Hand-over after the visit. The customer makes small drives and sensors on its own lines and sells them to printer builders. One of these needs a swing-down bed-levelling probe for a desktop filament printer: a micro servo lowers a touch switch below the nozzle, the platform rises to it at nine points, and the probe folds away. Volume is 20,000 a year. A failed probe is replaced whole. Works cost should stay under 6 euros.

The print head is fixed:
- Its pocket is 23.3 mm long and 12.7 mm high, with a cable slot at the end away from the nozzle, 18 mm of depth behind the mounting face and 20 mm of room in front.
- One M1.6 screw sits 2.2 mm beyond the end away from the nozzle. Beyond the nozzle end, only 1 mm is free at the mounting face.
- The nozzle hangs 11 mm below the pocket. The probe must touch at least 12 mm below the pocket and within 5 mm of its nozzle end. Folded, it may hang 7 mm below the pocket at most. The platform drops 10 mm before the probe moves.
- A three-way JST PH header gives 5 V, 3.5 W, with 1.5 A for a few milliseconds, and servo pulses of 0.5 to 2.4 ms. The switch signal leaves by the head's own two-way PicoBlade plug, to an input with a pull-up.

Targets:
- Heights repeat within 0.05 mm.
- It deploys within 0.6 s, against up to 0.06 N m from the signal lead and strings of plastic.
- It takes a platform push of 1.5 N.
- It weighs less than 13 g.
- It works in warm, damp air, up to 45 °C.
- A broken signal wire must stop the platform.

The customer has the usual shop for this trade: turning, stamping, precision moulding, die casting, gear cutting, coil winding, board assembly and marking. Its suppliers cover motors, sensors, bearings, magnets, springs, cable and fasteners.

# The design

**What the brief comes down to**

The probe is a height gauge on the end of a servo, so the angle at which the arm stands matters more than strength. Three load cases follow: 1.5 N upward on the switch, 0.06 N m of drag during the swing, and a blocked arm with the motor stalled.

**Decisions**

1. **Build the servo, don't buy one.** A catalogue micro servo is cheap, but it has a lug at each end, and the head leaves 1 mm at one of them. It also has no stop at our angle. The top case here has one lug, 4.7 mm long, at the lead end, and a 0.3 mm stub at the other.

2. **Touch to one side of the axis.** An arm that hangs straight down would touch at least 6 mm from the pocket's nozzle end, whichever way round the servo sits. The limit is 5 mm. So the output sits at the lead end, and the plunger's tip lies 14.8 mm beside the axis and 19.9 mm below it. The price is sensitivity: one degree is 14.8 × π/180 = 0.26 mm of height.

3. **Let a rib set the height, not the servo.** The potentiometer could hold the angle, but the gears' free play of about 2° (an estimate) would already cost 0.5 mm. Instead the arm swings past its lowest point, and a lug on the output gear lands on a rib in the top case. The platform's push turns the arm the same way, onto the rib. The printer commands 2° past the rib, so the motor leans on it too.
   - In probing, the rib carries 1.5 N × 14.8 mm = 0.022 N m, plus 0.077 N m from the motor at 0.3 A. At a radius of 4.05 mm that is 24 N.
   - At full stall, before the controller caps the current, it would carry 0.18 N m / 4.05 mm = 44 N on 1.6 × 0.9 mm, or 31 MPa.
   - The arm runs the last 5° at 50°/s with at most 0.3 A, to spare the teeth.

4. **Four small meshes.** A brushed 10 × 8 × 12 mm motor gives 1.1 mN m at stall and 22,000 rpm. Three meshes of equal ratio would need about 6.4 : 1 each. On a seven-tooth pinion of module 0.4 that means an 18 mm wheel, too big for the pocket. Four meshes (9:47, 10:38, 8:32, 7:23) give 261 : 1 with every wheel under 10 mm.
   - Torque at stall: 1.1 mN m × 261 × 0.63 efficiency = 0.18 N m. The controller's cap of 0.4 A leaves 0.18 N m × 0.4 / 0.7 = 0.10 N m, 1.7 times the drag.
   - Speed without load: 22,000 rpm / 261 = 84 rpm, or about 500°/s.

5. **Stack the gears on two shafts.** The first and third gears turn on a 1.0 mm steel pin, the second on the potentiometer's shaft below the output gear. The axes lie 6.0 and 5.6 mm apart, which fits potentiometer, pin and motor into a 22.8 mm case.

6. **Plastic gears and plain bearings.** Cut metal gears would stand a blocked arm better, but the 6 euro aim and 20,000 a year speak for moulding. The pinion and the first gear are nylon. The first two meshes get 0.35 module of tip clearance, because each has nylon teeth, which swell in damp air. The last mesh carries 0.10 N m / 4.6 mm = 22 N when the arm is blocked, and the second gear's pinion is stressed about as highly. So the second, third and output gears are acetal, which takes up little water. The output runs in a 1.4 mm long bore in the tower and on the potentiometer's hardened shaft.

7. **Make the arm a circuit board.** A moulded arm would need its own mould and loose wires to the switch. A 2 mm FR4 board carries the switch, the socket and two tracks in one piece. The tracks use the normally closed contact, so a broken wire reads as a trip.

8. **Stake the arm on.** A spline with a screw could be fitted at a wrong angle and work loose. The shaft has a 4.8 mm seat with flats 1.6 and 1.8 mm from the axis, so the arm goes on one way only. A hot punch swells the seat into the bore and forms a 5.2 mm head. The arm doesn't come off again, which suits a probe that is replaced whole.

9. **Protect motor and rail electronically.** There is no clutch. The controller measures the motor's current, caps it at 0.4 A, and drops it to 0.1 A once the arm has stood still for 10 ms. Only on the rib that sets the height does it hold 0.3 A.

**How each piece is made**

- Top case, middle case and cover: moulded in clear blue ABS, with 1.05 mm walls, 0.9 mm beside the wheels, and 0.5° of draft. Clear walls let the line see gears and wires.
- Gears and pinion: moulded on ground bore pins. General moulding tolerance is too coarse for module 0.2, so bores and shaft centres have their own bands. The three compound gears are gated in dimples, so that no gate mark rubs.
- Arm board: etched, drilled and routed, its keyed bore included. Control board: etched and populated in a panel.
- Label: PET film, die-cut.
- Bought: motor, potentiometer, switch, socket, gear pin, four 1 × 20 mm screws, and the lead with its plug.

**Wiring**

A flat three-core lead leaves at the lower seam. A ridge in the cover's notch squeezes it by 0.22 mm and takes the pull. Two short wires run from the control board to the motor. The potentiometer's legs are soldered straight into the board.

**Order of assembly**

1. Press the gear pin into the middle case and the pinion onto the motor.
2. Glue in the motor and snap in the potentiometer, both from below.
3. Fit the four gears with grease, with an anvil behind the potentiometer's shaft, then the top case.
4. Solder socket and switch to the arm, slip it on and stake it. The case is still open below, so the anvil takes the punch's force.
5. Solder lead and motor wires to the control board on the bench. Set it in, then solder the potentiometer's legs and the motor's tags.
6. Fit the cover, drive the four screws, let the controller learn both ribs, and stick on the label.

**Check against the brief**

- Pocket: met. The case is 23.0 × 12.4 mm at its widest, and the label adds 0.1 mm, in 23.3 × 12.7 mm.
- Depth: met, 16.2 mm of 18 behind the face and 17.2 mm of 20 in front, over the socket.
- Screw and nozzle end: met. The lug has a 2 mm hole 2.25 mm beyond the pocket, for the M1.6 screw at 2.2 mm, and the stub stays within 0.3 mm of the pocket's end, where 1 mm is free.
- Touch point: met, 13.5 mm below the pocket (at least 12) and 2.1 mm from its nozzle end (at most 5).
- Folded: met, 5.5 mm of 7 below the pocket after 120° of swing.
- Platform drop: met, by at least 0.3 mm, as the platform can't start above the nozzle. From there it drops to 11 + 10 = 21 mm below the pocket; the switch's corner sweeps a radius of 26.9 mm, down to 26.9 − 6.2 = 20.7 mm.
- Repeat within 0.05 mm: to be tested. Backlash is out of the height only while the lug lies on the rib, and the signal lead may pull back with 0.06 N m. At 0.1 A the motor's 0.026 N m and the switch's 1 N × 14.8 mm = 0.015 N m would withstand only about 0.04 N m. So on the rib the controller holds 0.3 A, which gives 0.18 N m × 0.3 / 0.7 = 0.077 N m; the motor's heat at that current is to be tested. The switch's own scatter, the bearing's play and the case's 0.2 mm of play in the pocket count too. Both plays exceed 0.05 mm, so either the load must be shown to take them up the same way each time, or the fits must be closer.
- Deploying in 0.6 s: to be tested. Against the full 0.06 N m the arm runs at two thirds of its full speed and takes 115° / 335°/s + 5° / 50°/s = 0.44 s. That leaves 0.16 s for the run-up, which the cap of 0.4 A slows.
- Drag of 0.06 N m: met, with 0.10 N m in the swing and 0.077 N m from 0.3 A in the last 5°. There 0.2 A would land more softly, but gives only about 0.05 N m. The teeth are to be tested in the harder landing.
- Push of 1.5 N: met by the stop and the switch's legs. With 0.3 A in the motor the rib bears (0.022 + 0.077) N m / 4.05 mm = 24 N, or 17 MPa on 1.44 mm², and bends at its root at 24 N × 0.6 mm / (1.85 × 1.5² / 6 mm³) = 21 MPa, where ABS yields at about 40 MPa. The three legs bend at 1.5 N × 1.25 mm / (3 × 0.7 × 0.4² / 6 mm³) = 33 MPa. The switch itself, which trips at 1 N, is to be tested at 1.5 N.
- Plugs and pulses: met, with a three-way JST PH plug, a two-way PicoBlade socket and a controller for 0.5 to 2.4 ms.
- Supply: met in steady running. With the motor capped, 0.4 A + 6 mA = 0.41 A, or 2.0 W of 3.5 W. Until the controller's cap acts, a start draws 5 V / (7.1 Ω motor + 0.1 Ω shunt) + 6 mA = 0.70 A, or 3.5 W, and a reversal about 1.3 A. The header gives 1.5 A for a few milliseconds only, so the cap must be shown to act within them.
- Mass: about 11 g by estimate, to be weighed.
- Warm, damp air: not met until the nylon teeth are changed, and then to be tested. At the motor's full 0.7 A a blocked arm would load the last mesh with an estimated 63 MPa, just under acetal's yield at room temperature, and at 45 °C that yield is only about 50 MPa. So the controller caps the current at 0.4 A, for 63 MPa × 0.4 / 0.7 = 36 MPa; that leaves 0.10 N m for the swing and a slower run-up. The second gear's pinion is stressed about as highly, and damp nylon yields sooner, so that gear is acetal too. The spinning rotor's jolt when the arm is blocked in mid-swing comes on top, and is to be tested. Nylon that swells by 1% closes the first mesh by 5.6 mm × 1% × 2 × tan 20° = 0.04 mm, all its backlash, so those teeth must become thinner or acetal.
- Broken wire: met, since an open line reads as a trip.
- Cost: not costed. Moulded gears, plain bearings and the board arm serve it, but it must be summed against 6 euros before release.

Weak spots still open: an arm forced by hand can strip the teeth, so the customer is to be asked about a clutch; nothing is sealed, so the boards need lacquer; and the gears depend on precision moulds, whose first parts must be measured.

design.py (build123d, millimetres) builds the pieces and their assembly, and ends with product, the parts list, where each made piece names the folder of its shop programs. Its other words: bodies: what moves as one, the first standing still; joins: how the copies of a body hold; joints: a tree, each at 0 in the pose drawn; holds_by: the pair that keeps a setting, or hand, or load; stops: copies that meet at the end of a range; couples: gears, screws, belts and cables; cables: drawn only; order: each copy with the way it comes from, and how far; show: about six seconds of the product at work; stands: false if it is held, hung or bolted down; mounted: what a wall, door or bench holds; set: formed after fitting; part_of: the larger machine; yearly: how many are made in a year; spec: the ratings, loads, sizes and flows of such a product; drives: what moves each axis; tools: tool points with their payload; tolerances: datums, sizes and fits that matter, by piece. Part 1 of 2:

FILE: design.py
"""Swing-down bed levelling probe: a 9 g servo that carries a switch on a circuit-board arm.

The servo's pieces are drawn in the servo's frame: the origin lies on the output axis at the
upper seam, Z runs out along the shaft, X toward the motor, and the label looks along +Y.
"""
import math

from build123d import *


# Case
CASE_L, CASE_W, CORNER_R = 22.8, 12.2, 0.5  # at the upper seam
AXIS_END = 6.1  # output axis from the cable end
TOP_H, MIDDLE_H, COVER_H = 6.8, 11.2, 5.0
WALL, FLOOR, DRAFT = 1.05, 1.1, 0.5
THIN_WALL = 0.9  # beside the wheels
EDGE_R, INSIDE_R, ROOT_R = 0.2, 0.3, 0.2
FIT = 0.05  # a side, where one moulding pilots another
TOWER_R, LOBE_R, TOWER_TOP = 6.0, 3.1, 11.1
COLLAR_D, COLLAR_H = 7.4, 0.5  # lengthens the output's bearing
LUG_L, LUG_T, STUB_L = 4.7, 2.5, 0.3
LUG_HOLE, LUG_HOLE_X, LUG_SLOT = 2.0, -8.6, 1.1
LUG_POCKET_Y = 2.1  # a lug's two core-outs begin this far from its middle
ROOF_STEP_X = 9.7  # the roof is thinner over the wheels, up to here
LIP_W, LIP_H, LIP_L = 1.0, 0.6, 4.0  # pilots of the top case
RELIEF_R = CASE_W / 2 - THIN_WALL  # scoops in the side walls round the gear pin's wheels
CASE_X = CASE_L / 2 - AXIS_END
FLARE = MIDDLE_H * math.tan(math.radians(DRAFT))  # the lower seam is this much wider a side
BASE_Z = -MIDDLE_H - COVER_H
CEILING, TOWER_CEILING = TOP_H - THIN_WALL, TOWER_TOP - THIN_WALL

# Case screws
SCREW_D, SCREW_L, SCREW_PITCH, SCREW_HEAD_D, SCREW_HEAD_H = 1.0, 20, 0.32, 1.6, 0.6
SCREW_INSET, POST_R = 1.4, 1.5
SCREW_CLEAR, SCREW_PILOT = 1.1, 0.85  # ISO 273 fine
SINK_D, SINK_H = 1.7, 1.2  # counterbores for the heads
SCREWS = [(CASE_X + i * (CASE_L / 2 - SCREW_INSET), j * (CASE_W / 2 - SCREW_INSET)) for i in (-1, 1) for j in (-1, 1)]

# Gear train: module, pinion's teeth, wheel's teeth, from the motor to the output
MESHES = [(0.2, 9, 47), (0.25, 10, 38), (0.3, 8, 32), (0.4, 7, 23)]
# For each mesh, in modules: the pinion's profile shift, which the wheel gives up, the pinion's addendum and the wheel's
TEETH = [(0.45, 1.35, 0.75), (0.4, 1.35, 0.7), (0.35, 1.3, 0.65), (0.4, 1.3, 0.58)]
PRESSURE_ANGLE, BACKLASH = 20, 0.04
TIP_CLEARANCE = [0.35, 0.35, 0.2, 0.2]  # for each mesh, in modules; the nylon teeth need room to swell in damp air
ROOT_BLEND = [(0.15, 0.2), (0.25, 0.2)]  # for pinions and wheels, a point of the root: so far across the gap, and up toward the flank
TOOTH_CHAMFER = 0.2  # leads a wheel onto its pinion
PIN_X = MESHES[3][0] * (MESHES[3][1] + MESHES[3][2]) / 2
MOTOR_X = PIN_X + MESHES[0][0] * (MESHES[0][1] + MESHES[0][2]) / 2  # one half of the mould holds the three shafts' centres
GEAR_FACE, GEAR_GAP = [0.8, 1.0, 1.9, 4.3], 0.25  # of the first, second, third and output wheels
GEAR_Z = [(k + 1) * GEAR_GAP + sum(GEAR_FACE[:k]) for k in range(len(GEAR_FACE))]  # their undersides
END_PLAY = 0.15  # along the shafts; an idle gear has half of it at each face
RUN, SNUG, SLIP = 0.05, 0.02, 0.1  # on the diameter of a moulded bore; the bearings are moulded on ground pins
BORE_BAND, SEAT_BAND, NOSE_BAND = (-0.035, 0.03), (-0.035, 0.065), (-0.04, 0.04)  # tolerances of small bores, the pin's upper seat and the motor's
CENTRES = 0.11  # zone of a shaft's position from the output axis
PRESS = 0.01  # on the diameter; a knurl or a ridge makes up for the bore's scatter
KNURL, KNURL_TEETH = 0.04, 12  # height above and depth below the plain shaft
RIDGE_R, RIDGE_H = 0.15, 0.04  # crush ridges in a bore
UNIT_PLAY = 0.03  # inside the bought units
PINION_Z, PINION_H = 0, 1.8
GATE_X, DIMPLE_D, DIMPLE_H = 2.5, 1.2, [0.35, 0.5, 0.5]  # the first, second and third wheels' gates lie in dimples
PIN_D, PIN_L, PIN_KNURL_L, PIN_Z, PIN_BOSS_D = 1.0, 12, 1.4, -1.8, 2.4
THIRD_TOP = 9.1
FLAT = 0.2  # depth of a shaft's flat, in diameters
LEAD_IN, BORE_LEAD = 0.1, 0.15

# Output
JOURNAL_D, JOURNAL_PLAY, THRUST_D = 5.4, 0.06, 6.2
JOURNAL_BAND, BEARING_BAND = (-0.06, 0.02), (-0.02, 0.06)  # tolerances of the journal and its bore
KEY_D, KEY_FLATS, KEY_R = 4.8, (1.6, 1.8), 0.5  # the arm's seat; its unequal flats let the arm on one way only
HEAD_D, HEAD_H = 5.2, 0.4  # the shaft's end, staked over the arm with a hot punch
CORE_D, CORE_DEPTH = 1.4, 4.0  # cores the shaft out and centres the punch
HUB_D, RIM_D, RECESS_DEPTH = 3.2, 6.0, 2.8  # the output wheel is cored from below
STOP_R, STOP_ANGLE, STOP_SPARE = 4.85, 2 * 360 / MESHES[3][2], 6  # stop lug over two tooth gaps, and its angle to spare at the stowed end
STOP_T, STOP_GAP = 1.5, 0.15  # the stop ribs, and their room to the output gear
# The arm swings down past its lowest point and onto a stop rib, so that the platform's push presses it harder on that rib
DEPLOY = 6  # the swing at which the switch stands level, and the lug lies on the rib
SWING = (DEPLOY - 180, DEPLOY)
STOW = DEPLOY - 120  # toward the cable end, 8 higher than the deployed plunger
CREEP, CREEP_SPEED = 5, 50  # the last degrees before a rib, and the degrees a second at which the arm runs them
OUTPUT_ANGLE = 180 - sum(SWING) / 2  # at mid travel the stop lug looks away from the gear pin
KEY_ANGLE = -DEPLOY - OUTPUT_ANGLE  # of the arm's seat, from the stop lug

# Motor
MOTOR_D, MOTOR_FLATS, MOTOR_CAN, MOTOR_CAP = 10, 8, 10.5, 1.5  # the M10 size
MOTOR_NOSE_D, MOTOR_NOSE_H, MOTOR_SHAFT_D = 4.0, 0.9, 0.8
MOTOR_TAG_Y, MOTOR_TAG_H = 3.2, 1.3
PARTITION_W, PARTITION_H = 5.0, 5.0

# Potentiometer
POT_D, POT_H, POT_BOSS_D = 9.5, 4.0, 3.4
POT_SHAFT_D, POT_SHAFT_TOP, POT_FLAT_L = 1.2, 8.7, 2.5  # the flat begins well inside the output gear's hub
POT_PEG_D, POT_PEG_X = 1.2, -2.8
POT_LEGS = [(4.6, y) for y in (-2.0, 0, 2.0)]
POT_RIB_ANGLES, POT_RIB_R, POT_RIB_H = (53, 150), 0.3, 1.8  # crush ribs round the body, to both sides of X
BARB_W, BARB_H, BARB_CATCH, WINDOW_W = 2.0, 2.2, 0.15, 1.0
BARB_Z = -FLOOR - POT_H - FIT
SHUT_OFF = 3  # lean of the windows, whose steel shuts on the core

# Control board
BOARD_X0, BOARD_X1, BOARD_W, BOARD_T, BOARD_Z = -4.9, 7.0, 9.8, 0.8, -8.4
BOARD_NOTCH_R, BOARD_R = POST_R + 0.25, 0.5  # notches round two screw posts
LEAD_PADS = [(-2.4, y) for y in (1.7, 0, -1.7)]  # ground, supply, command
MOTOR_PADS = [(5.9, y) for y in (-3.7, 3.7)]
WIRE_HOLE, LEG_HOLE = 0.6, 0.7
LEDGE_X, LEDGE_Y, LEDGE_GRIP, RIB_T = 3.6, 2.5, 1.0, 1.2  # ribs on the side walls and on the end wall
PILOT_R = 0.45  # the cover's pilot ribs are rounded to clear the blends of the screw posts

# Lead
WIRE_D, MOTOR_WIRE_D = 1.1, 0.6
LEAD_BENDS = [(16.5, 15.2, 40, 80), (26, 21.3, 33, 65), (45, 33.5, 34, 45)]  # x, y, heading and twist of the flat lead
NOTCH_W, NOTCH_H = 3 * WIRE_D + 2 * FIT, WIRE_D + 2 * FIT
PINCH, PINCH_W = 0.2 * WIRE_D, 0.6  # a ridge in the notch squeezes the insulation
LEAD_Z = -MIDDLE_H - NOTCH_H / 2
PLUG_W, PLUG_L, PLUG_T, PLUG_PITCH = 7.8, 6.9, 4.0, 2.0  # mates a JST PH 3-way header
PLUG_AT, PLUG_ANGLE, PLUG_TWIST = (51, 37.5), 34, 45  # in the print head's header

# Label
LABEL_L, LABEL_H, LABEL_T, LABEL_R, LABEL_GAP = 18, 13, 0.1, 0.5, 0.4

# Arm, in its own frame: the bore at the origin, the switch level and looking along -Y
ARM_Z, ARM_T = 11.8, 2.0
HUB_R, TIP_R, TIP_AT = 6.3, 2.3, (18.9, -13.7)
OUTER_R, INNER_R = 23, 22
SWITCH_AT, SWITCH_PITCH, SWITCH_HOLE = (14.8, -13.9), 2.8, 1.0
SWITCH_L, SWITCH_H, SWITCH_T, SWITCH_GAP = 8.2, 3.7, 2.5, 1.6  # gap: from the legs' row to the body
SWITCH_LEG_W, SWITCH_LEG_T, SWITCH_LEG_Z = 0.7, 0.4, 1.4
SWITCH_DIMPLE_X, SWITCH_DIMPLE_Y, SWITCH_NOTCH_X = 1.9, -2.7, -3.0
PLUNGER_D, PLUNGER_IN, PLUNGER_OUT, PLUNGER_TRAVEL = 1.2, 1.0, 0.7, 0.5
SOCKET_AT, SOCKET_ANGLE, SOCKET_PITCH = (6.1, -6.1), -25, 1.25  # mates a Molex PicoBlade 51021-0200 plug
SOCKET_W, SOCKET_DEPTH, SOCKET_H = 4.3, 3.6, 3.4
MOUTH_W, MOUTH_DEPTH, MOUTH_H, MOUTH_Z = 3.2, 2.8, 2.3, 0.6
EAR_W, EAR_DEPTH, EAR_H = 7.2, 2.6, 2.3
ANCHOR_X, ANCHOR_Y = 4.3, -1.6
TAIL_Y = -4.2  # middle of the contacts' solder tails
SWITCH_LEGS = [(SWITCH_AT[0] + k * SWITCH_PITCH, SWITCH_AT[1]) for k in (-1, 0, 1)]

PLUNGER_Y = -SWITCH_GAP - SWITCH_H - PLUNGER_OUT
AXIS_H = SWITCH_AT[0] * math.sin(math.radians(DEPLOY)) - (SWITCH_AT[1] + PLUNGER_Y) * math.cos(math.radians(DEPLOY))
ON_FLOOR = (Align.CENTER, Align.CENTER, Align.MIN)
HANGING = (Align.CENTER, Align.CENTER, Align.MAX)


def level(z):
    return Plane.XY.offset(z)


def polar(radius, degrees):
    return radius * math.cos(math.radians(degrees)), radius * math.sin(math.radians(degrees))


def case_outline(z, grow=0.0):
    with BuildSketch(level(z)) as outline:
        with Locations((CASE_X, 0)):
            RectangleRounded(CASE_L + 2 * grow, CASE_W + 2 * grow, CORNER_R)
    return outline.sketch


def room_outline(z, grow=0.0, post=POST_R, round_end=False):
    """The inside of the walls, less the screw posts; a round end fits the motor and takes the place of two posts."""
    half = CASE_W / 2 + grow - WALL
    with BuildSketch(level(z)) as room:
        with Locations((CASE_X, 0)):
            Rectangle(CASE_L + 2 * (grow - WALL), 2 * half)
        if round_end:
            with Locations((MOTOR_X - CASE_L / 2, 0)):
                SlotCenterToCenter(CASE_L, 2 * half, mode=Mode.INTERSECT)
        with Locations(*(SCREWS[:2] if round_end else SCREWS)):
            Circle(post, mode=Mode.SUBTRACT)
        fillet(room.vertices().filter_by(lambda v: abs(v.X - MOTOR_X) > 0.01), INSIDE_R + 0.2)
    return room.sketch


def drafted(outline, height):
    """A prism on the outline that narrows by the draft; it hangs down if height is negative."""
    with BuildPart() as prism:
        extrude(outline, height)
        foot = Plane((0, 0, outline.center().Z), z_dir=(0, 0, height))
        draft(prism.faces().filter_by(Axis.Z, reverse=True), foot, DRAFT)
    return prism.part


def face_at(part, z):
    """The largest level face at z."""
    return part.faces().filter_by(Plane.XY).filter_by_position(Axis.Z, z - 0.01, z + 0.01).sort_by(SortBy.AREA)[-1]


def rim_at(part, z):
    return face_at(part, z).outer_wire().edges()


def edges_at(part, z):
    """All edges that lie level at z."""
    return part.edges().filter_by(Plane.XY).filter_by_position(Axis.Z, z - 0.01, z + 0.01)


def ledge_outline(z, beyond, spread=0.0):
    """Four ribs that reach over the control board's edge, and so far beyond it; those at the end spread into the posts."""
    depth = LEDGE_GRIP + beyond
    with BuildSketch(level(z)) as ledges:
        with Locations(*[(LEDGE_X, j * (BOARD_W / 2 - LEDGE_GRIP + depth / 2)) for j in (-1, 1)]):
            Rectangle(RIB_T, depth)
        with Locations(*[(BOARD_X0 + LEDGE_GRIP - depth / 2, j * (LEDGE_Y + spread / 2)) for j in (-1, 1)]):
            Rectangle(depth, RIB_T + spread)
    return ledges.sketch


def tooth_outline(stage, wheel):
    """The involute teeth of a mesh's pinion or wheel, with round roots; one tooth points along +X."""
    module, *counts = MESHES[stage]
    shift, *addenda = TEETH[stage]
    teeth, alpha = counts[wheel], math.radians(PRESSURE_ANGLE)
    pitch_r = module * teeth / 2
    base_r = pitch_r * math.cos(alpha)
    tip_r = pitch_r + module * addenda[wheel]
    root_r = tip_r - module * (sum(addenda) + TIP_CLEARANCE[stage])
    # A wheel's flank begins where the pinion's tip leaves it, and a wide blend stiffens the tooth below that
    pinion_roll = module * math.sqrt((counts[0] / 2 + addenda[0]) ** 2 - (counts[0] / 2 * math.cos(alpha)) ** 2)
    foot_r = math.hypot(base_r, module * sum(counts) / 2 * math.sin(alpha) - pinion_roll) if wheel else base_r
    across, up = ROOT_BLEND[wheel]
    root = [(0, 1), (across, up), (0.5, 0), (1 - across, up), (1, 1)]
    thickness = module * (math.pi / 2 + 2 * (-shift if wheel else shift) * math.tan(alpha)) - BACKLASH / 2
    flank = [foot_r + part * (tip_r - foot_r) for part in (0, 0.1, 0.3, 0.6, 1)]

    def half(radius):
        roll = math.acos(base_r / radius)
        return math.degrees(thickness / 2 / pitch_r + math.tan(alpha) - alpha - math.tan(roll) + roll)

    step = 360 / teeth
    gap = step - 2 * half(foot_r)
    with BuildSketch() as outline:
        with BuildLine():
            for k in range(teeth):
                a = k * step
                for side in (-1, 1):
                    Spline(*[polar(r, a + side * half(r)) for r in flank])
                Line(polar(tip_r, a - half(tip_r)), polar(tip_r, a + half(tip_r)))
                Spline(*[polar(root_r + v * (foot_r - root_r), a + half(foot_r) + u * gap) for u, v in root])
        make_face()
    return outline.sketch


def tooth_chamfer(stage, z):
    """The ring that is cut from the tips of a pinion whose end lies at z."""
    module, teeth, _ = MESHES[stage]
    tip_r = module * (teeth / 2 + TEETH[stage][1])
    with BuildPart() as ring:
        with BuildSketch(Plane.XZ):
            Polygon((tip_r - TOOTH_CHAMFER, z), (tip_r + TOOTH_CHAMFER, z - 2 * TOOTH_CHAMFER), (tip_r + TOOTH_CHAMFER, z), align=None)
        revolve(axis=Axis.Z)
    return ring.part


def bore_lead(d):
    """The lead-in at the lower mouth of a bore."""
    with BuildPart() as lead:
        Cone(d / 2 + BORE_LEAD, d / 2, BORE_LEAD, align=ON_FLOOR)
    return lead.part


def key_outline(z, angle=0.0, play=0.0):
    """The arm's bore, round with two flats, or the shaft that fills it."""
    with BuildSketch(level(z).rotated((0, 0, angle))) as outline:
        Circle((KEY_D - play) / 2)
        with Locations((0, (KEY_FLATS[0] - KEY_FLATS[1]) / 2)):
            Rectangle(2 * KEY_D, sum(KEY_FLATS) - play, mode=Mode.INTERSECT)
        fillet(outline.vertices().filter_by(lambda v: abs(v.Y) > 0.01), KEY_R)
    return outline.sketch


def flat_shaft_outline(z, d, play=0.0):
    """A shaft where it has its flat, or the bore that takes it."""
    with BuildSketch(level(z)) as outline:
        Circle((d + play) / 2)
        with Locations(((d + play) / 2 - FLAT * d, 0)):
            Rectangle(d, 2 * d, align=(Align.MIN, Align.CENTER), mode=Mode.SUBTRACT)
    return outline.sketch


def ridge_outline(d, count):
    """Ridges along a bore, which a shaft of diameter d crushes; the first lies toward -X."""
    with BuildSketch() as ridges:
        with PolarLocations(d / 2 - RIDGE_H + RIDGE_R, count, start_angle=180):
            Circle(RIDGE_R)
    return ridges.sketch


def knurl_outline(z, d):
    with BuildSketch(level(z)) as outline:
        Polygon(*[polar(d / 2 + KNURL * (-1) ** k, 180 * k / KNURL_TEETH) for k in range(2 * KNURL_TEETH)], align=None)
    return outline.sketch


def motor_outline(z):
    with BuildSketch(level(z)) as outline:
        Circle(MOTOR_D / 2)
        Rectangle(MOTOR_FLATS, 2 * MOTOR_D, mode=Mode.INTERSECT)
    return outline.sketch


def barb_windows(beyond=0.0):
    """The room over each barb, widening up through the deck, and so far beyond it into the wall."""
    outer_y = CASE_W / 2 - WALL + 0.1
    with BuildPart() as windows:
        for z in (BARB_Z, 0):
            lean = (z - BARB_Z) * math.tan(math.radians(SHUT_OFF))
            with BuildSketch(level(z)):
                with Locations((0, outer_y + beyond)):
                    Rectangle(BARB_W + 2 * lean, WINDOW_W + lean + beyond, align=(Align.CENTER, Align.MAX))
        loft(ruled=True)
        mirror(about=Plane.XZ)
    return windows.part


def make_top_case():
    seat_z = THIRD_TOP + END_PLAY / 2
    stop_z, stop_r = GEAR_Z[3] + GEAR_FACE[3] + STOP_GAP, THRUST_D / 2 + STOP_GAP
    spread = CEILING * math.tan(math.radians(DRAFT))  # of the tower's well, down to the seam
    deployed_stop = OUTPUT_ANGLE + DEPLOY + STOP_ANGLE / 2
    stowed_stop = OUTPUT_ANGLE + SWING[0] - STOP_ANGLE / 2 - STOP_SPARE
    pocket_w = CASE_W / 2 - WALL - LUG_POCKET_Y
    with BuildPart() as case:
        extrude(case_outline(0), TOP_H, taper=DRAFT)
        fillet(case.edges().group_by(Axis.Z)[-1], EDGE_R)
        # Gear tower, with its lobe over the gear pin
        with BuildSketch(level(TOP_H - FLOOR)):
            Circle(TOWER_R)
            with Locations((PIN_X, 0)):
                Circle(LOBE_R)
        extrude(amount=TOWER_TOP - TOP_H + FLOOR, taper=DRAFT)
        fillet(case.edges().group_by(Axis.Z)[-1], EDGE_R)
        with Locations((0, 0, TOWER_TOP)):
            Cylinder(COLLAR_D / 2, COLLAR_H, align=ON_FLOOR)
        fillet(face_at(case, TOWER_TOP).inner_wires()[0].edges(), ROOT_R)
        # Mounting lug at the cable end, and the stub of its twin at the motor end
        with BuildSketch():
            with Locations((CASE_X + (STUB_L - LUG_L) / 2, 0)):
                RectangleRounded(CASE_L + LUG_L + STUB_L, CASE_W, EDGE_R)
            with Locations((LUG_HOLE_X, 0)):
                Circle(LUG_HOLE / 2, mode=Mode.SUBTRACT)
                Rectangle(LUG_L, LUG_SLOT, align=(Align.MAX, Align.CENTER), mode=Mode.SUBTRACT)
        extrude(amount=LUG_T, taper=DRAFT)
        fillet(edges_at(case, LUG_T).filter_by(Axis.Y).sort_by_distance((-AXIS_END, 0, LUG_T))[0], INSIDE_R)
        with BuildSketch():
            with Locations(*[(-AXIS_END - (LUG_L - WALL) / 2, j * (LUG_POCKET_Y + pocket_w / 2)) for j in (-1, 1)]):
                RectangleRounded(LUG_L - WALL, pocket_w, 0.4)
        extrude(amount=LUG_T - FLOOR, taper=DRAFT, mode=Mode.SUBTRACT)
        fillet(edges_at(case, LUG_T - FLOOR), INSIDE_R)
        # The ends of the twin's core-outs lie open in the stub
        with BuildSketch():
            with Locations(*[(CASE_L - AXIS_END, j * (LUG_POCKET_Y + pocket_w / 2)) for j in (-1, 1)]):
                Rectangle(LUG_L - WALL, pocket_w, align=(Align.MIN, Align.CENTER))
        extrude(amount=LUG_T - FLOOR, taper=DRAFT, mode=Mode.SUBTRACT)
        # Room for the gears; its ceiling steps down over the motor
        add(drafted(room_outline(0, post=POST_R - 0.2), CEILING), mode=Mode.SUBTRACT)
        fillet(rim_at(case, CEILING), INSIDE_R)
        with BuildSketch():
            with Locations((PIN_X, 0)):
                Circle(RELIEF_R)
        extrude(amount=CEILING, taper=DRAFT, mode=Mode.SUBTRACT)
        with Locations((ROOF_STEP_X, 0, TOP_H - FLOOR)):
            Box(CASE_L - AXIS_END - WALL / 2 - ROOF_STEP_X, CASE_W - WALL, FLOOR / 2, align=(Align.MIN, Align.CENTER, Align.MIN))
        with BuildSketch(mode=Mode.PRIVATE) as well:
            Circle(TOWER_R + spread - THIN_WALL)
            with Locations((PIN_X, 0)):
                Circle(LOBE_R + spread - THIN_WALL)
            fillet(well.vertices().filter_by(lambda v: abs(v.Y) > 0.01), INSIDE_R)
        add(drafted(well.sketch, TOWER_CEILING), mode=Mode.SUBTRACT)
        # Seat of the gear pin and two stop ribs
        with Locations((PIN_X, 0, seat_z)):
            Cylinder(PIN_BOSS_D / 2, TOWER_CEILING - seat_z, align=ON_FLOOR)
            Cylinder((PIN_D + SNUG) / 2, PIN_Z + PIN_L + END_PLAY - seat_z, align=ON_FLOOR, mode=Mode.SUBTRACT)
            add(bore_lead(PIN_D + SNUG), mode=Mode.SUBTRACT)
        with BuildSketch(level(stop_z)):
            for angle, edge in ((stowed_stop, Align.MAX), (deployed_stop, Align.MIN)):
                with Locations(Location(polar(stop_r, angle), angle)):
                    Rectangle(TOWER_R - THIN_WALL - stop_r + 0.2, STOP_T, align=(Align.MIN, edge))
        extrude(amount=TOWER_CEILING - stop_z)
        fillet(rim_at(case, TOWER_CEILING), ROOT_R)
        # Output bearing
        with Locations((0, 0, TOWER_CEILING)):
            Cylinder((JOURNAL_D + JOURNAL_PLAY) / 2, THIN_WALL + COLLAR_H, align=ON_FLOOR, mode=Mode.SUBTRACT)
            add(bore_lead(JOURNAL_D + JOURNAL_PLAY), mode=Mode.SUBTRACT)
        # Pilot holes of the case screws
        with BuildSketch():
            with Locations(*SCREWS):
                Circle(SCREW_PILOT / 2)
        extrude(amount=TOP_H - FLOOR, taper=DRAFT, mode=Mode.SUBTRACT)
    return case.part


def make_middle_case():
    inner_y = CASE_W / 2 - WALL
    barb_y = POT_D / 2 - BARB_CATCH
    boss_z = GEAR_Z[0] - END_PLAY / 2
    with BuildPart() as case:
        extrude(case_outline(-MIDDLE_H, FLARE), MIDDLE_H, taper=DRAFT)
        add(drafted(room_outline(-MIDDLE_H, FLARE, round_end=True), MIDDLE_H - FLOOR), mode=Mode.SUBTRACT)
        fillet(rim_at(case, -FLOOR), INSIDE_R)
        # Lips on the deck that pilot the top case
        with BuildSketch():
            with Locations((CASE_X + CASE_L / 2 - WALL - FIT - LIP_W / 2, 0)):
                Rectangle(LIP_W, LIP_L)
            with Locations((-AXIS_END + WALL + FIT + LIP_W / 2, 0)):
                Rectangle(LIP_W, LIP_L)
            with Locations(*[(MOTOR_X, j * (inner_y - FIT - LIP_W / 2)) for j in (-1, 1)]):
                Rectangle(LIP_L, LIP_W)
        extrude(amount=LIP_H, taper=10)
        # Boss of the gear pin, and the partition against the motor's inner flat
        with Locations((PIN_X, 0, PIN_Z - WALL)):
            Cylinder(PIN_BOSS_D / 2, boss_z - PIN_Z + WALL, align=ON_FLOOR)
        with BuildSketch(level(-FLOOR), mode=Mode.PRIVATE) as partition:
            with Locations((MOTOR_X - MOTOR_FLATS / 2 - FIT - RIB_T / 2, 0)):
                RectangleRounded(RIB_T, PARTITION_W, INSIDE_R)
        add(drafted(partition.sketch, -PARTITION_H))
        with Locations((PIN_X, 0, boss_z)):
            Cylinder((PIN_D - PRESS) / 2, boss_z - PIN_Z, align=HANGING, mode=Mode.SUBTRACT)
            Cone(PIN_D / 2 - LEAD_IN, PIN_D / 2 + 2 * LEAD_IN, 3 * LEAD_IN, align=HANGING, mode=Mode.SUBTRACT)
        # Ledges of the control board
        add([drafted(rib, BOARD_Z + BOARD_T + FLOOR) for rib in ledge_outline(-FLOOR, WALL / 2, POST_R / 2).faces()])
        # Pocket of the potentiometer
        with BuildSketch(level(-MIDDLE_H)):
            Circle(POT_D / 2 + FLARE + FIT / 2)
        extrude(amount=MIDDLE_H - FLOOR, taper=DRAFT, mode=Mode.SUBTRACT)
        # Four crush ribs on the ledges centre its body, and with the tight peg keep it from turning
        with Locations(*[(*polar(POT_D / 2 - RIDGE_H + POT_RIB_R, j * a), -FLOOR) for a in POT_RIB_ANGLES for j in (-1, 1)]):
            Cylinder(POT_RIB_R, POT_RIB_H, align=HANGING)
            with Locations((0, 0, -POT_RIB_H)):
                Cone(POT_RIB_R / 3, POT_RIB_R, 2 * POT_RIB_R, align=HANGING)
        # Two barbs hold it up against the deck; windows in the deck let the mould form them
        with BuildSketch(Plane.YZ):
            Polygon((barb_y, BARB_Z), (barb_y, BARB_Z - 0.3), (inner_y + 0.2, BARB_Z - BARB_H), (inner_y + 0.2, BARB_Z), align=None)
            mirror(about=Plane.YZ)
        extrude(amount=BARB_W / 2, both=True)
        add(barb_windows(), mode=Mode.SUBTRACT)
        # Boss under the second gear, cut open toward the first
        with BuildSketch():
            Circle(POT_BOSS_D / 2)
            split(bisect_by=Plane.YZ.offset(POT_SHAFT_D / 4), keep=Keep.BOTTOM)
        extrude(amount=GEAR_Z[1] - END_PLAY / 2)
        # Bearing of the potentiometer's shaft, and holes whose ridges centre the motor's nose and the peg without play
        with BuildSketch(level(-FLOOR)):
            Circle((POT_SHAFT_D + RUN) / 2)
            for x, d in ((MOTOR_X, MOTOR_NOSE_D), (POT_PEG_X, POT_PEG_D)):
                with Locations((x, 0)):
                    Circle((d + SLIP) / 2)
                    add(ridge_outline(d, 3), mode=Mode.SUBTRACT)
        extrude(amount=FLOOR + GEAR_Z[1], mode=Mode.SUBTRACT)
        for x, d in ((MOTOR_X, MOTOR_NOSE_D + SLIP), (0, POT_SHAFT_D + RUN), (POT_PEG_X, POT_PEG_D + SLIP)):
            with Locations((x, 0, -FLOOR)):
                add(bore_lead(d), mode=Mode.SUBTRACT)
        # Screw holes, drafted from the middle to both ends
        with BuildSketch(level(-MIDDLE_H)):
            with Locations(*SCREWS):
                Circle((SCREW_CLEAR + FLARE) / 2)
        half = extrude(amount=MIDDLE_H / 2, taper=DRAFT, mode=Mode.SUBTRACT)
        mirror(half, about=level(-MIDDLE_H / 2), mode=Mode.SUBTRACT)
    return case.part


def make_bottom_cover():
    seat_z = BASE_Z + SINK_H
    with BuildPart() as cover:
        add(drafted(case_outline(-MIDDLE_H, FLARE), -COVER_H))
        fillet(cover.edges().group_by(Axis.Z)[0], EDGE_R)
        add(drafted(room_outline(-MIDDLE_H, FLARE, round_end=True), seat_z + WALL + MIDDLE_H), mode=Mode.SUBTRACT)
        # The posts widen round the counterbores
        with BuildSketch(level(seat_z + WALL)):
            add(room_outline(0, FLARE / 3, round_end=True))
            with Locations(*SCREWS):
                Circle(SINK_D / 2 + WALL, mode=Mode.SUBTRACT)
        extrude(amount=FLOOR - SINK_H - WALL, mode=Mode.SUBTRACT)
        fillet(rim_at(cover, BASE_Z + FLOOR), INSIDE_R)
        # Ribs that pilot the cover in the middle case and shut the control board in
        extrude(ledge_outline(BASE_Z + FLOOR, WALL / 2, POST_R / 2), COVER_H - FLOOR, taper=DRAFT)
        with BuildSketch(level(-MIDDLE_H)) as pilots:
            add(ledge_outline(0, CASE_W / 2 - WALL + FLARE - FIT - BOARD_W / 2))
            fillet(pilots.vertices(), PILOT_R)
        extrude(amount=BOARD_Z - END_PLAY + MIDDLE_H, taper=DRAFT)
        chamfer(cover.edges().group_by(Axis.Z)[-1], 2 * LEAD_IN)
        # Screw holes, the heads sunk
        with Locations(*[(x, y, BASE_Z) for x, y in SCREWS]):
            Cylinder(SINK_D / 2, SINK_H, align=ON_FLOOR, mode=Mode.SUBTRACT)
            Cylinder(SCREW_CLEAR / 2, COVER_H, align=ON_FLOOR, mode=Mode.SUBTRACT)
        # Notch for the lead; its ridge presses the lead against the middle case's rim and takes the pull
        with Locations((-AXIS_END, 0, -MIDDLE_H)):
            Box(4 * WALL, NOTCH_W, NOTCH_H, align=HANGING, mode=Mode.SUBTRACT)
        with BuildSketch(Plane.XZ):
            with Locations((WALL / 2 - AXIS_END - FLARE, -MIDDLE_H - NOTCH_H)):
                Trapezoid(PINCH_W, NOTCH_H - WIRE_D + PINCH, 65, align=(Align.CENTER, Align.MIN))
        extrude(amount=NOTCH_W / 2, both=True)
    return cover.part


def make_motor_pinion():
    with BuildPart() as pinion:
        extrude(tooth_outline(0, wheel=False), PINION_H)
        add(tooth_chamfer(0, PINION_H), mode=Mode.SUBTRACT)
        Hole((MOTOR_SHAFT_D - PRESS) / 2)
    return pinion.part


def compound_gear(stage, top, shaft_d):
    """The wheel of one mesh with the pinion of the next, whose end lies at top."""
    with BuildPart() as gear:
        extrude(tooth_outline(stage, wheel=True), GEAR_FACE[stage])
        extrude(tooth_outline(stage + 1, wheel=False), top - GEAR_Z[stage])
        add(tooth_chamfer(stage + 1, top - GEAR_Z[stage]), mode=Mode.SUBTRACT)
        Hole((shaft_d + RUN) / 2)
        add(bore_lead(shaft_d + RUN), mode=Mode.SUBTRACT)
        # The dimple keeps the gate's vestige off the deck or the wheel below
        with Locations((GATE_X, 0)):
            Cone(DIMPLE_D / 2 + DIMPLE_H[stage], DIMPLE_D / 2, DIMPLE_H[stage], align=ON_FLOOR, mode=Mode.SUBTRACT)
    return gear.part


def make_first_gear():
    return compound_gear(0, GEAR_Z[2] - END_PLAY / 2, PIN_D)


def make_second_gear():
    return compound_gear(1, GEAR_Z[3] - END_PLAY / 2, POT_SHAFT_D)


def make_third_gear():
    return compound_gear(2, THIRD_TOP, PIN_D)


def output_wheel():
    """The output gear up to the shoulder that the arm lies on."""
    thrust, shoulder = TOWER_CEILING - END_PLAY - GEAR_Z[3], ARM_Z - GEAR_Z[3]
    bore_depth = POT_SHAFT_TOP - GEAR_Z[3]
    with BuildPart() as gear:
        extrude(tooth_outline(3, wheel=True), GEAR_FACE[3])
        Cylinder(THRUST_D / 2, thrust, align=ON_FLOOR)
        Cylinder(JOURNAL_D / 2, shoulder, align=ON_FLOOR)
        fillet([face_at(gear, z).inner_wires()[0].edge() for z in (GEAR_FACE[3], thrust)], ROOT_R)
        # Stop lug; it fills two tooth gaps that never come into mesh
        with BuildSketch(Plane.XZ.rotated((0, 0, -STOP_ANGLE / 2))):
            with Locations((JOURNAL_D / 2, 0)):
                Rectangle(STOP_R - JOURNAL_D / 2, thrust, align=Align.MIN)
        revolve(axis=Axis.Z, revolution_arc=STOP_ANGLE)
        # Core-out
        with BuildSketch():
            Circle(RIM_D / 2)
            Circle(HUB_D / 2, mode=Mode.SUBTRACT)
        extrude(amount=RECESS_DEPTH, mode=Mode.SUBTRACT)
        fillet(face_at(gear, RECESS_DEPTH).edges(), INSIDE_R)
        # The bore's round mouth guides the potentiometer's shaft, a ridge holds it against the flat, and its end seats on the floor
        Cylinder((POT_SHAFT_D - PRESS) / 2, bore_depth - POT_FLAT_L + END_PLAY, align=ON_FLOOR, mode=Mode.SUBTRACT)
        with BuildSketch():
            add(flat_shaft_outline(0, POT_SHAFT_D, -PRESS))
            add(ridge_outline(POT_SHAFT_D, 1), mode=Mode.SUBTRACT)
        extrude(amount=bore_depth, mode=Mode.SUBTRACT)
        add(bore_lead(POT_SHAFT_D - PRESS), mode=Mode.SUBTRACT)
    return gear.part


def core_hole(top):
    """The hole in the output shaft, from its floor up to top."""
    floor = ARM_Z + ARM_T + HEAD_H - CORE_DEPTH - GEAR_Z[3]
    with BuildPart() as hole:
        with Locations((0, 0, floor)):
            Cylinder(CORE_D / 2, top - floor, align=ON_FLOOR)
        fillet(hole.edges().group_by(Axis.Z)[0], INSIDE_R)
    return hole.part


def make_output_gear():
    shoulder = ARM_Z - GEAR_Z[3]
    with BuildPart() as gear:
        add(output_wheel())
        # Staking swells the seat until it fills the arm's bore, and spreads its end to a head
        extrude(key_outline(shoulder, KEY_ANGLE), ARM_T)
        with Locations((0, 0, shoulder + ARM_T)):
            Cylinder(HEAD_D / 2, HEAD_H, align=ON_FLOOR)
        fillet(gear.edges().group_by(Axis.Z)[-1], EDGE_R)
        add(core_hole(shoulder + ARM_T + HEAD_H), mode=Mode.SUBTRACT)
    return gear.part


def output_gear_blank():
    """The output gear as moulded: the arm slips over its seat, which is longer by the head's volume."""
    shoulder = ARM_Z - GEAR_Z[3]
    seat, hole_area = key_outline(shoulder, KEY_ANGLE, SLIP), math.pi * CORE_D**2 / 4
    volume = ARM_T * (key_outline(0).area - hole_area) + HEAD_H * (math.pi * HEAD_D**2 / 4 - hole_area)
    length = round(volume / (seat.area - hole_area), 1)
    with BuildPart() as gear:
        add(output_wheel())
        extrude(seat, length)
        chamfer(gear.edges().group_by(Axis.Z)[-1], 3 * LEAD_IN)
        add(core_hole(shoulder + length), mode=Mode.SUBTRACT)
    return gear.part


def make_control_board():
    with BuildPart() as board:
        with BuildSketch() as outline:
            with Locations((BOARD_X0, 0)):
                Rectangle(BOARD_X1 - BOARD_X0, BOARD_W, align=(Align.MIN, Align.CENTER))
            with Locations(*SCREWS[:2]):
                Circle(BOARD_NOTCH_R, mode=Mode.SUBTRACT)
            fillet(outline.vertices(), BOARD_R)
        extrude(amount=BOARD_T)
        with Locations(*LEAD_PADS, *MOTOR_PADS):
            Hole(WIRE_HOLE / 2)
        with Locations(*POT_LEGS):
            Hole(LEG_HOLE / 2)
    return board.part


def arm_centre(from_hub, from_tip):
    """The centre of an edge's arc, on the arm's inner side."""
    span = math.hypot(*TIP_AT)
    swing = math.acos((from_hub**2 + span**2 - from_tip**2) / (2 * from_hub * span))
    return Vector(polar(from_hub, math.degrees(math.atan2(TIP_AT[1], TIP_AT[0]) + swing)))


def make_arm_board():
    tip = Vector(TIP_AT)
    outer, inner = arm_centre(OUTER_R - HUB_R, OUTER_R - TIP_R), arm_centre(INNER_R + HUB_R, INNER_R + TIP_R)
    hub_out, hub_in = outer.normalized() * -HUB_R, inner.normalized() * HUB_R
    tip_out, tip_in = tip + (tip - outer).normalized() * TIP_R, tip + (inner - tip).normalized() * TIP_R
    with BuildPart() as arm:
        with BuildSketch():
            with BuildLine():
                ThreePointArc(hub_in, tip.normalized() * -HUB_R, hub_out)
                RadiusArc(hub_out, tip_out, -OUTER_R)
                ThreePointArc(tip_out, tip + tip.normalized() * TIP_R, tip_in)
                RadiusArc(tip_in, hub_in, INNER_R)
            make_face()
            add(key_outline(0), mode=Mode.SUBTRACT)
        extrude(amount=ARM_T)
        with Locations(*SWITCH_LEGS):
            Hole(SWITCH_HOLE / 2)
    return arm.part


def make_label():
    with BuildPart() as label:
        with BuildSketch():
            RectangleRounded(LABEL_L, LABEL_H, LABEL_R)
        extrude(amount=LABEL_T)
    return label.part


def make_gear_pin():
    with BuildPart() as pin:
        Cylinder(PIN_D / 2, PIN_L, align=ON_FLOOR)
        chamfer(pin.edges().filter_by(GeomType.CIRCLE), LEAD_IN)
        # Knurl, where it stands in the deck
        with Locations((0, 0, 2 * LEAD_IN)):
            Cylinder(PIN_D, PIN_KNURL_L, align=ON_FLOOR, mode=Mode.SUBTRACT)
        extrude(knurl_outline(2 * LEAD_IN, PIN_D), PIN_KNURL_L)
    return pin.part


def make_case_screw():
    with BuildPart() as screw:
        with BuildSketch(Plane.XZ):
            shank, head = SCREW_D / 2, SCREW_HEAD_D / 2
            Polygon((0, -SCREW_L), (0.1, -SCREW_L), (shank, 0.8 - SCREW_L), (shank, 0), (head, 0), (head, SCREW_HEAD_H), (0, SCREW_HEAD_H), align=None)
        revolve(axis=Axis.Z)
        fillet(screw.edges().group_by(Axis.Z)[-1], 0.3)
        with BuildSketch(level(SCREW_HEAD_H)):
            Rectangle(0.9, 0.2)
            Rectangle(0.2, 0.9)
        extrude(amount=-0.4, mode=Mode.SUBTRACT)
    return screw.part


def make_motor_can():
    with BuildPart() as can:
        extrude(motor_outline(0), -MOTOR_CAN)
        fillet(can.edges().group_by(Axis.Z)[-1], 0.4)
        Cylinder(MOTOR_NOSE_D / 2, MOTOR_NOSE_H, align=ON_FLOOR)
        chamfer(can.edges().group_by(Axis.Z)[-1], 0.2)
        Hole((MOTOR_SHAFT_D + UNIT_PLAY) / 2)
    return can.part


def make_motor_cap():
    with BuildPart() as cap:
        extrude(motor_outline(-MOTOR_CAN), -MOTOR_CAP)
        fillet(cap.edges().group_by(Axis.Z)[0], 0.3)
        with Locations((0, 0, -MOTOR_CAN - MOTOR_CAP)):
            Cylinder(MOTOR_NOSE_D / 2, MOTOR_NOSE_H, align=HANGING)
    return cap.part


def make_motor_tags():
    with BuildPart() as tags:
        with Locations(*[(0, j * MOTOR_TAG_Y, -MOTOR_CAN - MOTOR_CAP) for j in (-1, 1)]):
            Box(0.2, 1.2, MOTOR_TAG_H, align=HANGING)
    return tags.part


def make_motor_shaft():
    with BuildPart() as shaft:
        with Locations((0, 0, FLOOR + PINION_Z)):
            Cylinder(MOTOR_SHAFT_D / 2, FLOOR + PINION_Z + MOTOR_CAN - UNIT_PLAY, align=HANGING)
        extrude(knurl_outline(FLOOR + PINION_Z, MOTOR_SHAFT_D), PINION_H - 3 * LEAD_IN)
        with Locations((0, 0, FLOOR + PINION_Z + PINION_H)):
            Cone(MOTOR_SHAFT_D / 2 - KNURL, MOTOR_SHAFT_D / 2 - KNURL - LEAD_IN, 3 * LEAD_IN, align=HANGING)
    return shaft.part


def make_pot_body():
    with BuildPart() as pot:
        Cylinder(POT_D / 2, POT_H, align=HANGING)
        chamfer(pot.edges().group_by(Axis.Z)[-1], 0.3)
        with Locations((0, 0, -POT_H)):
            Box(POT_LEGS[0][0] + 0.8, 2 * POT_LEGS[2][1] + 1.6, 1.0, align=(Align.MIN, Align.CENTER, Align.MIN))
        with Locations(*[(x, y, -POT_H) for x, y in POT_LEGS]):
            Cylinder(LEG_HOLE / 2 - 0.1, -FLOOR - POT_H - BOARD_Z + 0.5, align=HANGING)
        with Locations((POT_PEG_X, 0)):
            Cylinder(POT_PEG_D / 2, FLOOR - 0.2, align=ON_FLOOR)
        chamfer(pot.edges().group_by(Axis.Z)[-1], BORE_LEAD)
        Hole((POT_SHAFT_D + UNIT_PLAY) / 2)
    return pot.part


def make_pot_shaft():
    step = FLOOR + POT_SHAFT_TOP - POT_FLAT_L
    with BuildPart() as shaft:
        with Locations((0, 0, -POT_H)):
            Cylinder(POT_SHAFT_D / 2, POT_H + step, align=ON_FLOOR)
        extrude(flat_shaft_outline(step, POT_SHAFT_D), POT_FLAT_L)
        chamfer(shaft.edges().group_by(Axis.Z)[-1], LEAD_IN)
    return shaft.part


def make_switch_body():
    foot = -SWITCH_GAP - SWITCH_H
    with BuildPart() as body:
        with Locations((0, foot)):
            Box(SWITCH_L, SWITCH_H, SWITCH_T, align=(Align.CENTER, Align.MIN, Align.MIN))
        fillet(body.edges().filter_by(Axis.Z), 0.15)
        # Pivot notch for a lever, which this type goes without, and two locating holes
        with Locations((SWITCH_NOTCH_X, foot, SWITCH_T)):
            Box(0.7, 1.2, 0.7, align=HANGING, mode=Mode.SUBTRACT)
        with Locations(*[(i * SWITCH_DIMPLE_X, SWITCH_DIMPLE_Y, SWITCH_T) for i in (-1, 1)]):
            Hole(0.55, 0.5)
        with Locations(Location((0, foot, SWITCH_T / 2), (-90, 0, 0))):
            Cylinder((PLUNGER_D + UNIT_PLAY) / 2, PLUNGER_IN + PLUNGER_TRAVEL, align=ON_FLOOR, mode=Mode.SUBTRACT)
    return body.part


def make_switch_plunger():
    with BuildPart() as plunger:
        with Locations(Location((0, PLUNGER_Y, SWITCH_T / 2), (-90, 0, 0))):
            Cylinder(PLUNGER_D / 2, PLUNGER_OUT + PLUNGER_IN, align=ON_FLOOR)
        fillet(plunger.edges().group_by(Axis.Y)[0], 0.4)
    return plunger.part


def make_switch_legs():
    with BuildPart() as legs:
        for k in (-1, 0, 1):
            with BuildSketch(Plane.YZ.offset(k * SWITCH_PITCH)):
                with BuildLine():
                    FilletPolyline((0, -ARM_T - 0.4), (0, SWITCH_LEG_Z), (-SWITCH_GAP, SWITCH_LEG_Z), radius=0.6)
                trace(line_width=SWITCH_LEG_T)
        extrude(amount=SWITCH_LEG_W / 2, both=True)
    return legs.part


def make_socket_housing():
    back = (Align.CENTER, Align.MAX, Align.MIN)
    with BuildPart() as housing:
        Box(SOCKET_W, SOCKET_DEPTH, SOCKET_H, align=back)
        with Locations((0, ANCHOR_Y)):
            Box(EAR_W, EAR_DEPTH, EAR_H, align=ON_FLOOR)
        fillet(housing.edges().filter_by(Axis.Y).group_by(Axis.Z)[-1], 0.2)
        # Mouth, the cut-back in its roof, and the latch slot in its floor
        with Locations((0, 0, MOUTH_Z)):
            Box(MOUTH_W, MOUTH_DEPTH, MOUTH_H, align=back, mode=Mode.SUBTRACT)
            Box(MOUTH_W, 0.6, SOCKET_H, align=back, mode=Mode.SUBTRACT)
        Box(0.7, 1.4, MOUTH_Z, align=back, mode=Mode.SUBTRACT)
    return housing.part


def make_socket_metal():
    with BuildPart() as metal:
        for i in (-1, 1):
            # Anchor, contact pin, and the pin's solder tail
            with Locations((i * ANCHOR_X, ANCHOR_Y)):
                Box(2 * ANCHOR_X - EAR_W, EAR_DEPTH, 0.25, align=ON_FLOOR)
            with Locations((i * SOCKET_PITCH / 2, -MOUTH_DEPTH, MOUTH_Z + MOUTH_H / 3)):
                Box(0.3, 1.9, 0.5, align=(Align.CENTER, Align.MIN, Align.CENTER))
            with Locations((i * SOCKET_PITCH / 2, TAIL_Y)):
                Box(0.3, 2 * (-TAIL_Y - SOCKET_DEPTH), 0.25, align=ON_FLOOR)
    return metal.part


def make_lead_plug():
    ahead = (Align.MIN, Align.CENTER, Align.MIN)
    with BuildPart() as plug:
        Box(PLUG_L, PLUG_W - 1.0, PLUG_T, align=ahead)
        Box(1.2, PLUG_W, PLUG_T, align=ahead)
        with Locations((1.2, 0, PLUG_T)):
            Box(PLUG_L - 2.0, 2.2, 0.5, align=ahead)  # key
        for x, size in ((0, 1.5), (PLUG_L, 0.7)):
            with Locations(*[(x, k * PLUG_PITCH, PLUG_T / 2) for k in (-1, 0, 1)]):
                Box(3.0, size, size, mode=Mode.SUBTRACT)
    return plug.part


def meshed(angle, teeth, other_teeth, toward):
    """The angle of a gear that lies in the direction toward from one that stands at angle."""
    return toward + 180 - 180 / other_teeth - (angle - toward) * teeth / other_teeth

# Places
SERVO = Location(Plane((0, 0, AXIS_H), x_dir=(0, -1, 0), z_dir=(-1, 0, 0)))
ARM = SERVO * Location((0, 0, ARM_Z), -DEPLOY)
SWITCH = ARM * Location((*SWITCH_AT, ARM_T))
SOCKET = ARM * Location((*SOCKET_AT, ARM_T), SOCKET_ANGLE)
MOTOR = SERVO * Location((MOTOR_X, 0, -FLOOR))
POT = SERVO * Location((0, 0, -FLOOR))
PLUG = Location((*PLUG_AT, AXIS_H), PLUG_ANGLE) * Location((0, 0, 0), (PLUG_TWIST, 0, 0)) * Location((0, 0, -PLUG_T / 2))
LEAD_WAY = [Location((x, y, AXIS_H), heading) * Location((0, 0, 0), (twist, 0, 0)) for x, y, heading, twist in LEAD_BENDS]
LABEL = SERVO * Location((CASE_X, CASE_W / 2 + FLARE, -MIDDLE_H), (DRAFT - 90, 0, 0)) * Location((0, LABEL_H / 2 + LABEL_GAP - MIDDLE_H, 0))
THIRD_ANGLE = meshed(OUTPUT_ANGLE, MESHES[3][2], MESHES[3][1], 0)
SECOND_ANGLE = meshed(THIRD_ANGLE, MESHES[2][2], MESHES[2][1], 180)
FIRST_ANGLE = meshed(SECOND_ANGLE, MESHES[1][2], MESHES[1][1], 0)
PINION_ANGLE = meshed(FIRST_ANGLE, MESHES[0][2], MESHES[0][1], 0)

if __name__ == "__main__":
    screw = make_case_screw()
    assembly = Compound(children=[
        SERVO * make_middle_case(),  # Middle case-1
        SERVO * make_top_case(),  # Top case-1
        SERVO * make_bottom_cover(),  # Bottom cover-1
        *[SERVO * Location((x, y, BASE_Z + SINK_H), (180, 0, 0)) * screw for x, y in SCREWS],  # Case screw
        LABEL * make_label(),  # Label-1
        MOTOR * make_motor_can(),  # Motor can-1
        MOTOR * make_motor_cap(),  # Motor cap-1
        MOTOR * make_motor_tags(),  # Motor tags-1
        MOTOR * Location((0, 0, 0), PINION_ANGLE) * make_motor_shaft(),  # Motor shaft-1
        POT * make_pot_body(),  # Potentiometer body-1
        POT * Location((0, 0, 0), OUTPUT_ANGLE) * make_pot_shaft(),  # Potentiometer shaft-1
        SERVO * Location((0, 0, BOARD_Z)) * make_control_board(),  # Control board-1
        SERVO * Location((PIN_X, 0, PIN_Z)) * make_gear_pin(),  # Gear pin-1
        SERVO * Location((MOTOR_X, 0, PINION_Z), PINION_ANGLE) * make_motor_pinion(),  # Motor pinion-1
        SERVO * Location((PIN_X, 0, GEAR_Z[0]), FIRST_ANGLE) * make_first_gear(),  # First gear-1
        SERVO * Location((0, 0, GEAR_Z[1]), SECOND_ANGLE) * make_second_gear(),  # Second gear-1
        SERVO * Location((PIN_X, 0, GEAR_Z[2]), THIRD_ANGLE) * make_third_gear(),  # Third gear-1
        SERVO * Location((0, 0, GEAR_Z[3]), OUTPUT_ANGLE) * make_output_gear(),  # Output gear-1
        ARM * make_arm_board(),  # Arm board-1
        SWITCH * make_switch_body(),  # Switch body-1
        SWITCH * make_switch_legs(),  # Switch legs-1
        SWITCH * make_switch_plunger(),  # Switch plunger-1
        SOCKET * make_socket_housing(),  # Socket housing-1
        SOCKET * make_socket_metal(),  # Socket contacts-1
        PLUG * make_lead_plug(),  # Lead plug-1
    ])


def at(place, *point):
    return [round(v, 3) for v in (place * Location(point)).position]


def way(place, *direction):
    return [round(b - a, 4) for a, b in zip(place.position, (place * Location(direction)).position)]


def lead_core(k, finish):
    """One core of the flat lead, from its pad on the control board to the plug; k is 1 beside the label."""
    x, y = LEAD_PADS[1 - k]
    points = [
        (at(SERVO, x, y, BOARD_Z), way(SERVO, 0, 0, -1)),
        (at(SERVO, x + LEAD_Z - BOARD_Z, k * WIRE_D, LEAD_Z), way(SERVO, -1, 0, 0)),
        (at(SERVO, -AXIS_END - 1, k * WIRE_D, LEAD_Z), way(SERVO, -1, 0, 0)),
        *[(at(place, 0, k * WIRE_D, 0), way(place, 1, 0, 0)) for place in LEAD_WAY],
        (at(PLUG, 1.4, k * PLUG_PITCH, PLUG_T / 2), way(PLUG, 1, 0, 0)),
    ]
    return {"d": WIRE_D, "finish": finish, "through": [["case", *point] for point in points]}


def motor_wire(x, y):
    """From its pad on the control board, under the motor's cap, to the tag on the same side."""
    tag = (0, math.copysign(MOTOR_TAG_Y, y), -MOTOR_CAN - MOTOR_CAP - MOTOR_TAG_H + 0.4)
    turn_z, bend = tag[2] - FLOOR, 3.5 * MOTOR_WIRE_D
    points = [
        (at(SERVO, x, y, BOARD_Z), way(SERVO, 0, 0, -1)),
        (at(SERVO, x, y, turn_z + bend), way(SERVO, 0, 0, -1)),
        (at(SERVO, x + bend, y, turn_z), way(SERVO, 1, 0, 0)),
        (at(MOTOR, *tag), way(SERVO, 1, 0, 0)),
    ]
    return {"d": MOTOR_WIRE_D, "finish": "red plastic", "through": [["case", *point] for point in points]}


def held(x, z, d, band, position=None):
    """A bore or journal on an axis along Z, with the band that its drawing gives it."""
    return {"at": [round(x, 3), 0, round(z, 3)], "d": round(d, 3), "size": list(band), **({"position": position} if position else {})}


OUT, IN = way(SERVO, 0, 0, 1), way(SERVO, 0, 0, -1)
PLUNGER_TIP = at(SWITCH, 0, PLUNGER_Y, SWITCH_T / 2)
BLUE = "clear #0020d8 plastic"  # the cases are of MABS, the clear grade of ABS
MOTOR_UNIT = "brushed DC motor M10, 10 x 8 x 12, 5 V, 22000 rpm, stall 1.1 mN m at 0.7 A, shaft 0.8 with knurled end"
POT_UNIT = "servo potentiometer 9.5 mm, 5k linear, 210 deg, hardened steel through shaft 1.2 with flat"
SWITCH_UNIT = f"ultra-subminiature microswitch {SWITCH_L} x {SWITCH_H} x {SWITCH_T}, changeover, 12 V 50 mA, 1 N, right-angle PCB legs"
SOCKET_UNIT = "wafer socket for a PicoBlade plug, 2-way 1.25 mm, side entry, surface mount, with two anchors"

product = {
    "name": "Micro servo bed levelling probe",
    "yearly": 20000,
    "part_of": "3D printer's print head",
    "stands": False,
    "mounted": ["Top case-1", "Lead plug-1"],  # the print head's mount holds the case and its lug, the head's header the plug
    "pieces": {
        "Middle case": {"folder": "middle_case", "material": "ABS", "finish": BLUE},
        "Top case": {"folder": "top_case", "material": "ABS", "finish": BLUE},
        "Bottom cover": {"folder": "bottom_cover", "material": "ABS", "finish": BLUE},
        "Label": {"folder": "label", "material": "PET", "finish": "#3a3d30 plastic"},
        "Motor pinion": {"folder": "motor_pinion", "material": "PA6", "finish": "white plastic"},
        "First gear": {"folder": "first_gear", "material": "PA6", "finish": "white plastic"},
        "Second gear": {"folder": "second_gear", "material": "acetal (POM)", "finish": "white plastic"},
        "Third gear": {"folder": "third_gear", "material": "acetal (POM)", "finish": "white plastic"},
        "Output gear": {"folder": "output_gear", "material": "acetal (POM)", "finish": "white plastic", "set": True},
        "Control board": {"folder": "control_board", "material": "FR4", "finish": "#1f7a3c plastic"},
        "Arm board": {"folder": "arm_board", "material": "FR4", "finish": "#1c1d22 plastic"},
        "Gear pin": {"bought": f"hardened and ground gear pin {PIN_D} x {PIN_L}, one end knurled", "material": "stainless steel 420", "finish": "steel", "grams": 0.07},
        "Case screw": {"bought": f"pan head tapping screw for plastics {SCREW_D:g} x {SCREW_L}, cross recess PH000", "material": "steel", "finish": "nickel", "grams": 0.13,
                       "threads": [{"male": True, "d": SCREW_D, "pitch": -SCREW_PITCH, "from": [0, 0, 6 - SCREW_L], "to": [0, 0, -SCREW_L]}]},
        "Motor can": {"bought": MOTOR_UNIT, "material": "steel", "finish": "nickel", "grams": 3.4},
        "Motor cap": {"bought": MOTOR_UNIT, "material": "PA6-GF30", "finish": "black plastic", "grams": 0.2},
        "Motor tags": {"bought": MOTOR_UNIT, "material": "brass", "finish": "tin", "grams": 0.005},
        "Motor shaft": {"bought": MOTOR_UNIT, "material": "stainless steel", "finish": "steel", "grams": 0.05},
        "Potentiometer body": {"bought": POT_UNIT, "material": "PBT-GF30, tinned brass legs", "finish": "black plastic", "grams": 0.57},
        "Potentiometer shaft": {"bought": POT_UNIT, "material": "stainless steel 420", "finish": "steel", "grams": 0.12},
        "Switch body": {"bought": SWITCH_UNIT, "material": "PBT-GF30", "finish": "black plastic", "grams": 0.2},
        "Switch legs": {"bought": SWITCH_UNIT, "material": "brass", "finish": "tin", "grams": 0.04},
        "Switch plunger": {"bought": SWITCH_UNIT, "material": "PBT-GF30", "finish": "black plastic", "grams": 0.01},
        "Socket housing": {"bought": SOCKET_UNIT, "material": "PA6-GF30", "finish": "#cdbb98 plastic", "grams": 0.07},
        "Socket contacts": {"bought": SOCKET_UNIT, "material": "phosphor bronze", "finish": "tin", "grams": 0.02},
        "Lead plug": {"bought": "JST PHR-3 power and signal plug, 3-way 2 mm, 5 V supply from the printer", "material": "PA6", "finish": "white plastic", "grams": 0.25},
    },
    "tolerances": {
        "Middle case": {"datums": [[PIN_X, CASE_W / 4, 0], [0, 0, -FLOOR / 2]], "features": [
            held(0, -FLOOR / 2, POT_SHAFT_D + RUN, BORE_BAND),
            held(PIN_X, PIN_Z / 2, PIN_D - PRESS, BORE_BAND, CENTRES),
            held(MOTOR_X, -FLOOR / 2, MOTOR_NOSE_D + SLIP, NOSE_BAND, CENTRES),
        ]},
        "Top case": {"datums": [[PIN_X, CASE_W / 2 - WALL / 2, 0], [0, 0, TOWER_TOP]], "features": [
            held(0, TOWER_TOP, JOURNAL_D + JOURNAL_PLAY, BEARING_BAND),
            held(PIN_X, TOWER_CEILING - WALL / 2, PIN_D + SNUG, SEAT_BAND, CENTRES),
        ]},
        "Motor pinion": {"features": [held(0, PINION_H / 2, MOTOR_SHAFT_D - PRESS, BORE_BAND)]},
        "First gear": {"features": [held(0, GEAR_FACE[0], PIN_D + RUN, BORE_BAND)]},
        "Second gear": {"features": [held(0, GEAR_FACE[1], POT_SHAFT_D + RUN, BORE_BAND)]},
        "Third gear": {"features": [held(0, GEAR_FACE[2], PIN_D + RUN, BORE_BAND)]},
        "Output gear": {"features": [held(0, RECESS_DEPTH / 3, POT_SHAFT_D - PRESS, BORE_BAND), held(0, TOWER_TOP - GEAR_Z[3], JOURNAL_D, JOURNAL_BAND)]},
    },
    "bodies": {
        "case": ["Middle case-1"],
        "arm": ["Output gear-1", "Potentiometer shaft-1", "Arm board-1", "Switch body-1", "Switch legs-1", "Socket housing-1", "Socket contacts-1"],
        "plunger": ["Switch plunger-1"],
        "third gear": ["Third gear-1"],
        "second gear": ["Second gear-1"],
        "first gear": ["First gear-1"],
        "rotor": ["Motor shaft-1", "Motor pinion-1"],
    },
    # The output gear is keyed to the potentiometer's shaft, and shut in between that shaft's end and the tower's roof
    "joins": [
        ["Gear pin-1", "Middle case-1", "press"],
        ["Motor can-1", "Middle case-1", "glue"],
        ["Potentiometer body-1", "Middle case-1", "press"],
        ["Potentiometer body-1", "Middle case-1", "snap"],
        ["Potentiometer body-1", "Control board-1", "solder"],
        ["Label-1", "Middle case-1", "glue"],
        ["Label-1", "Bottom cover-1", "glue"],
        ["Motor pinion-1", "Motor shaft-1", "press"],
        ["Output gear-1", "Arm board-1", "stake"],
        ["Switch legs-1", "Arm board-1", "solder"],
        ["Socket contacts-1", "Arm board-1", "solder"],
    ],
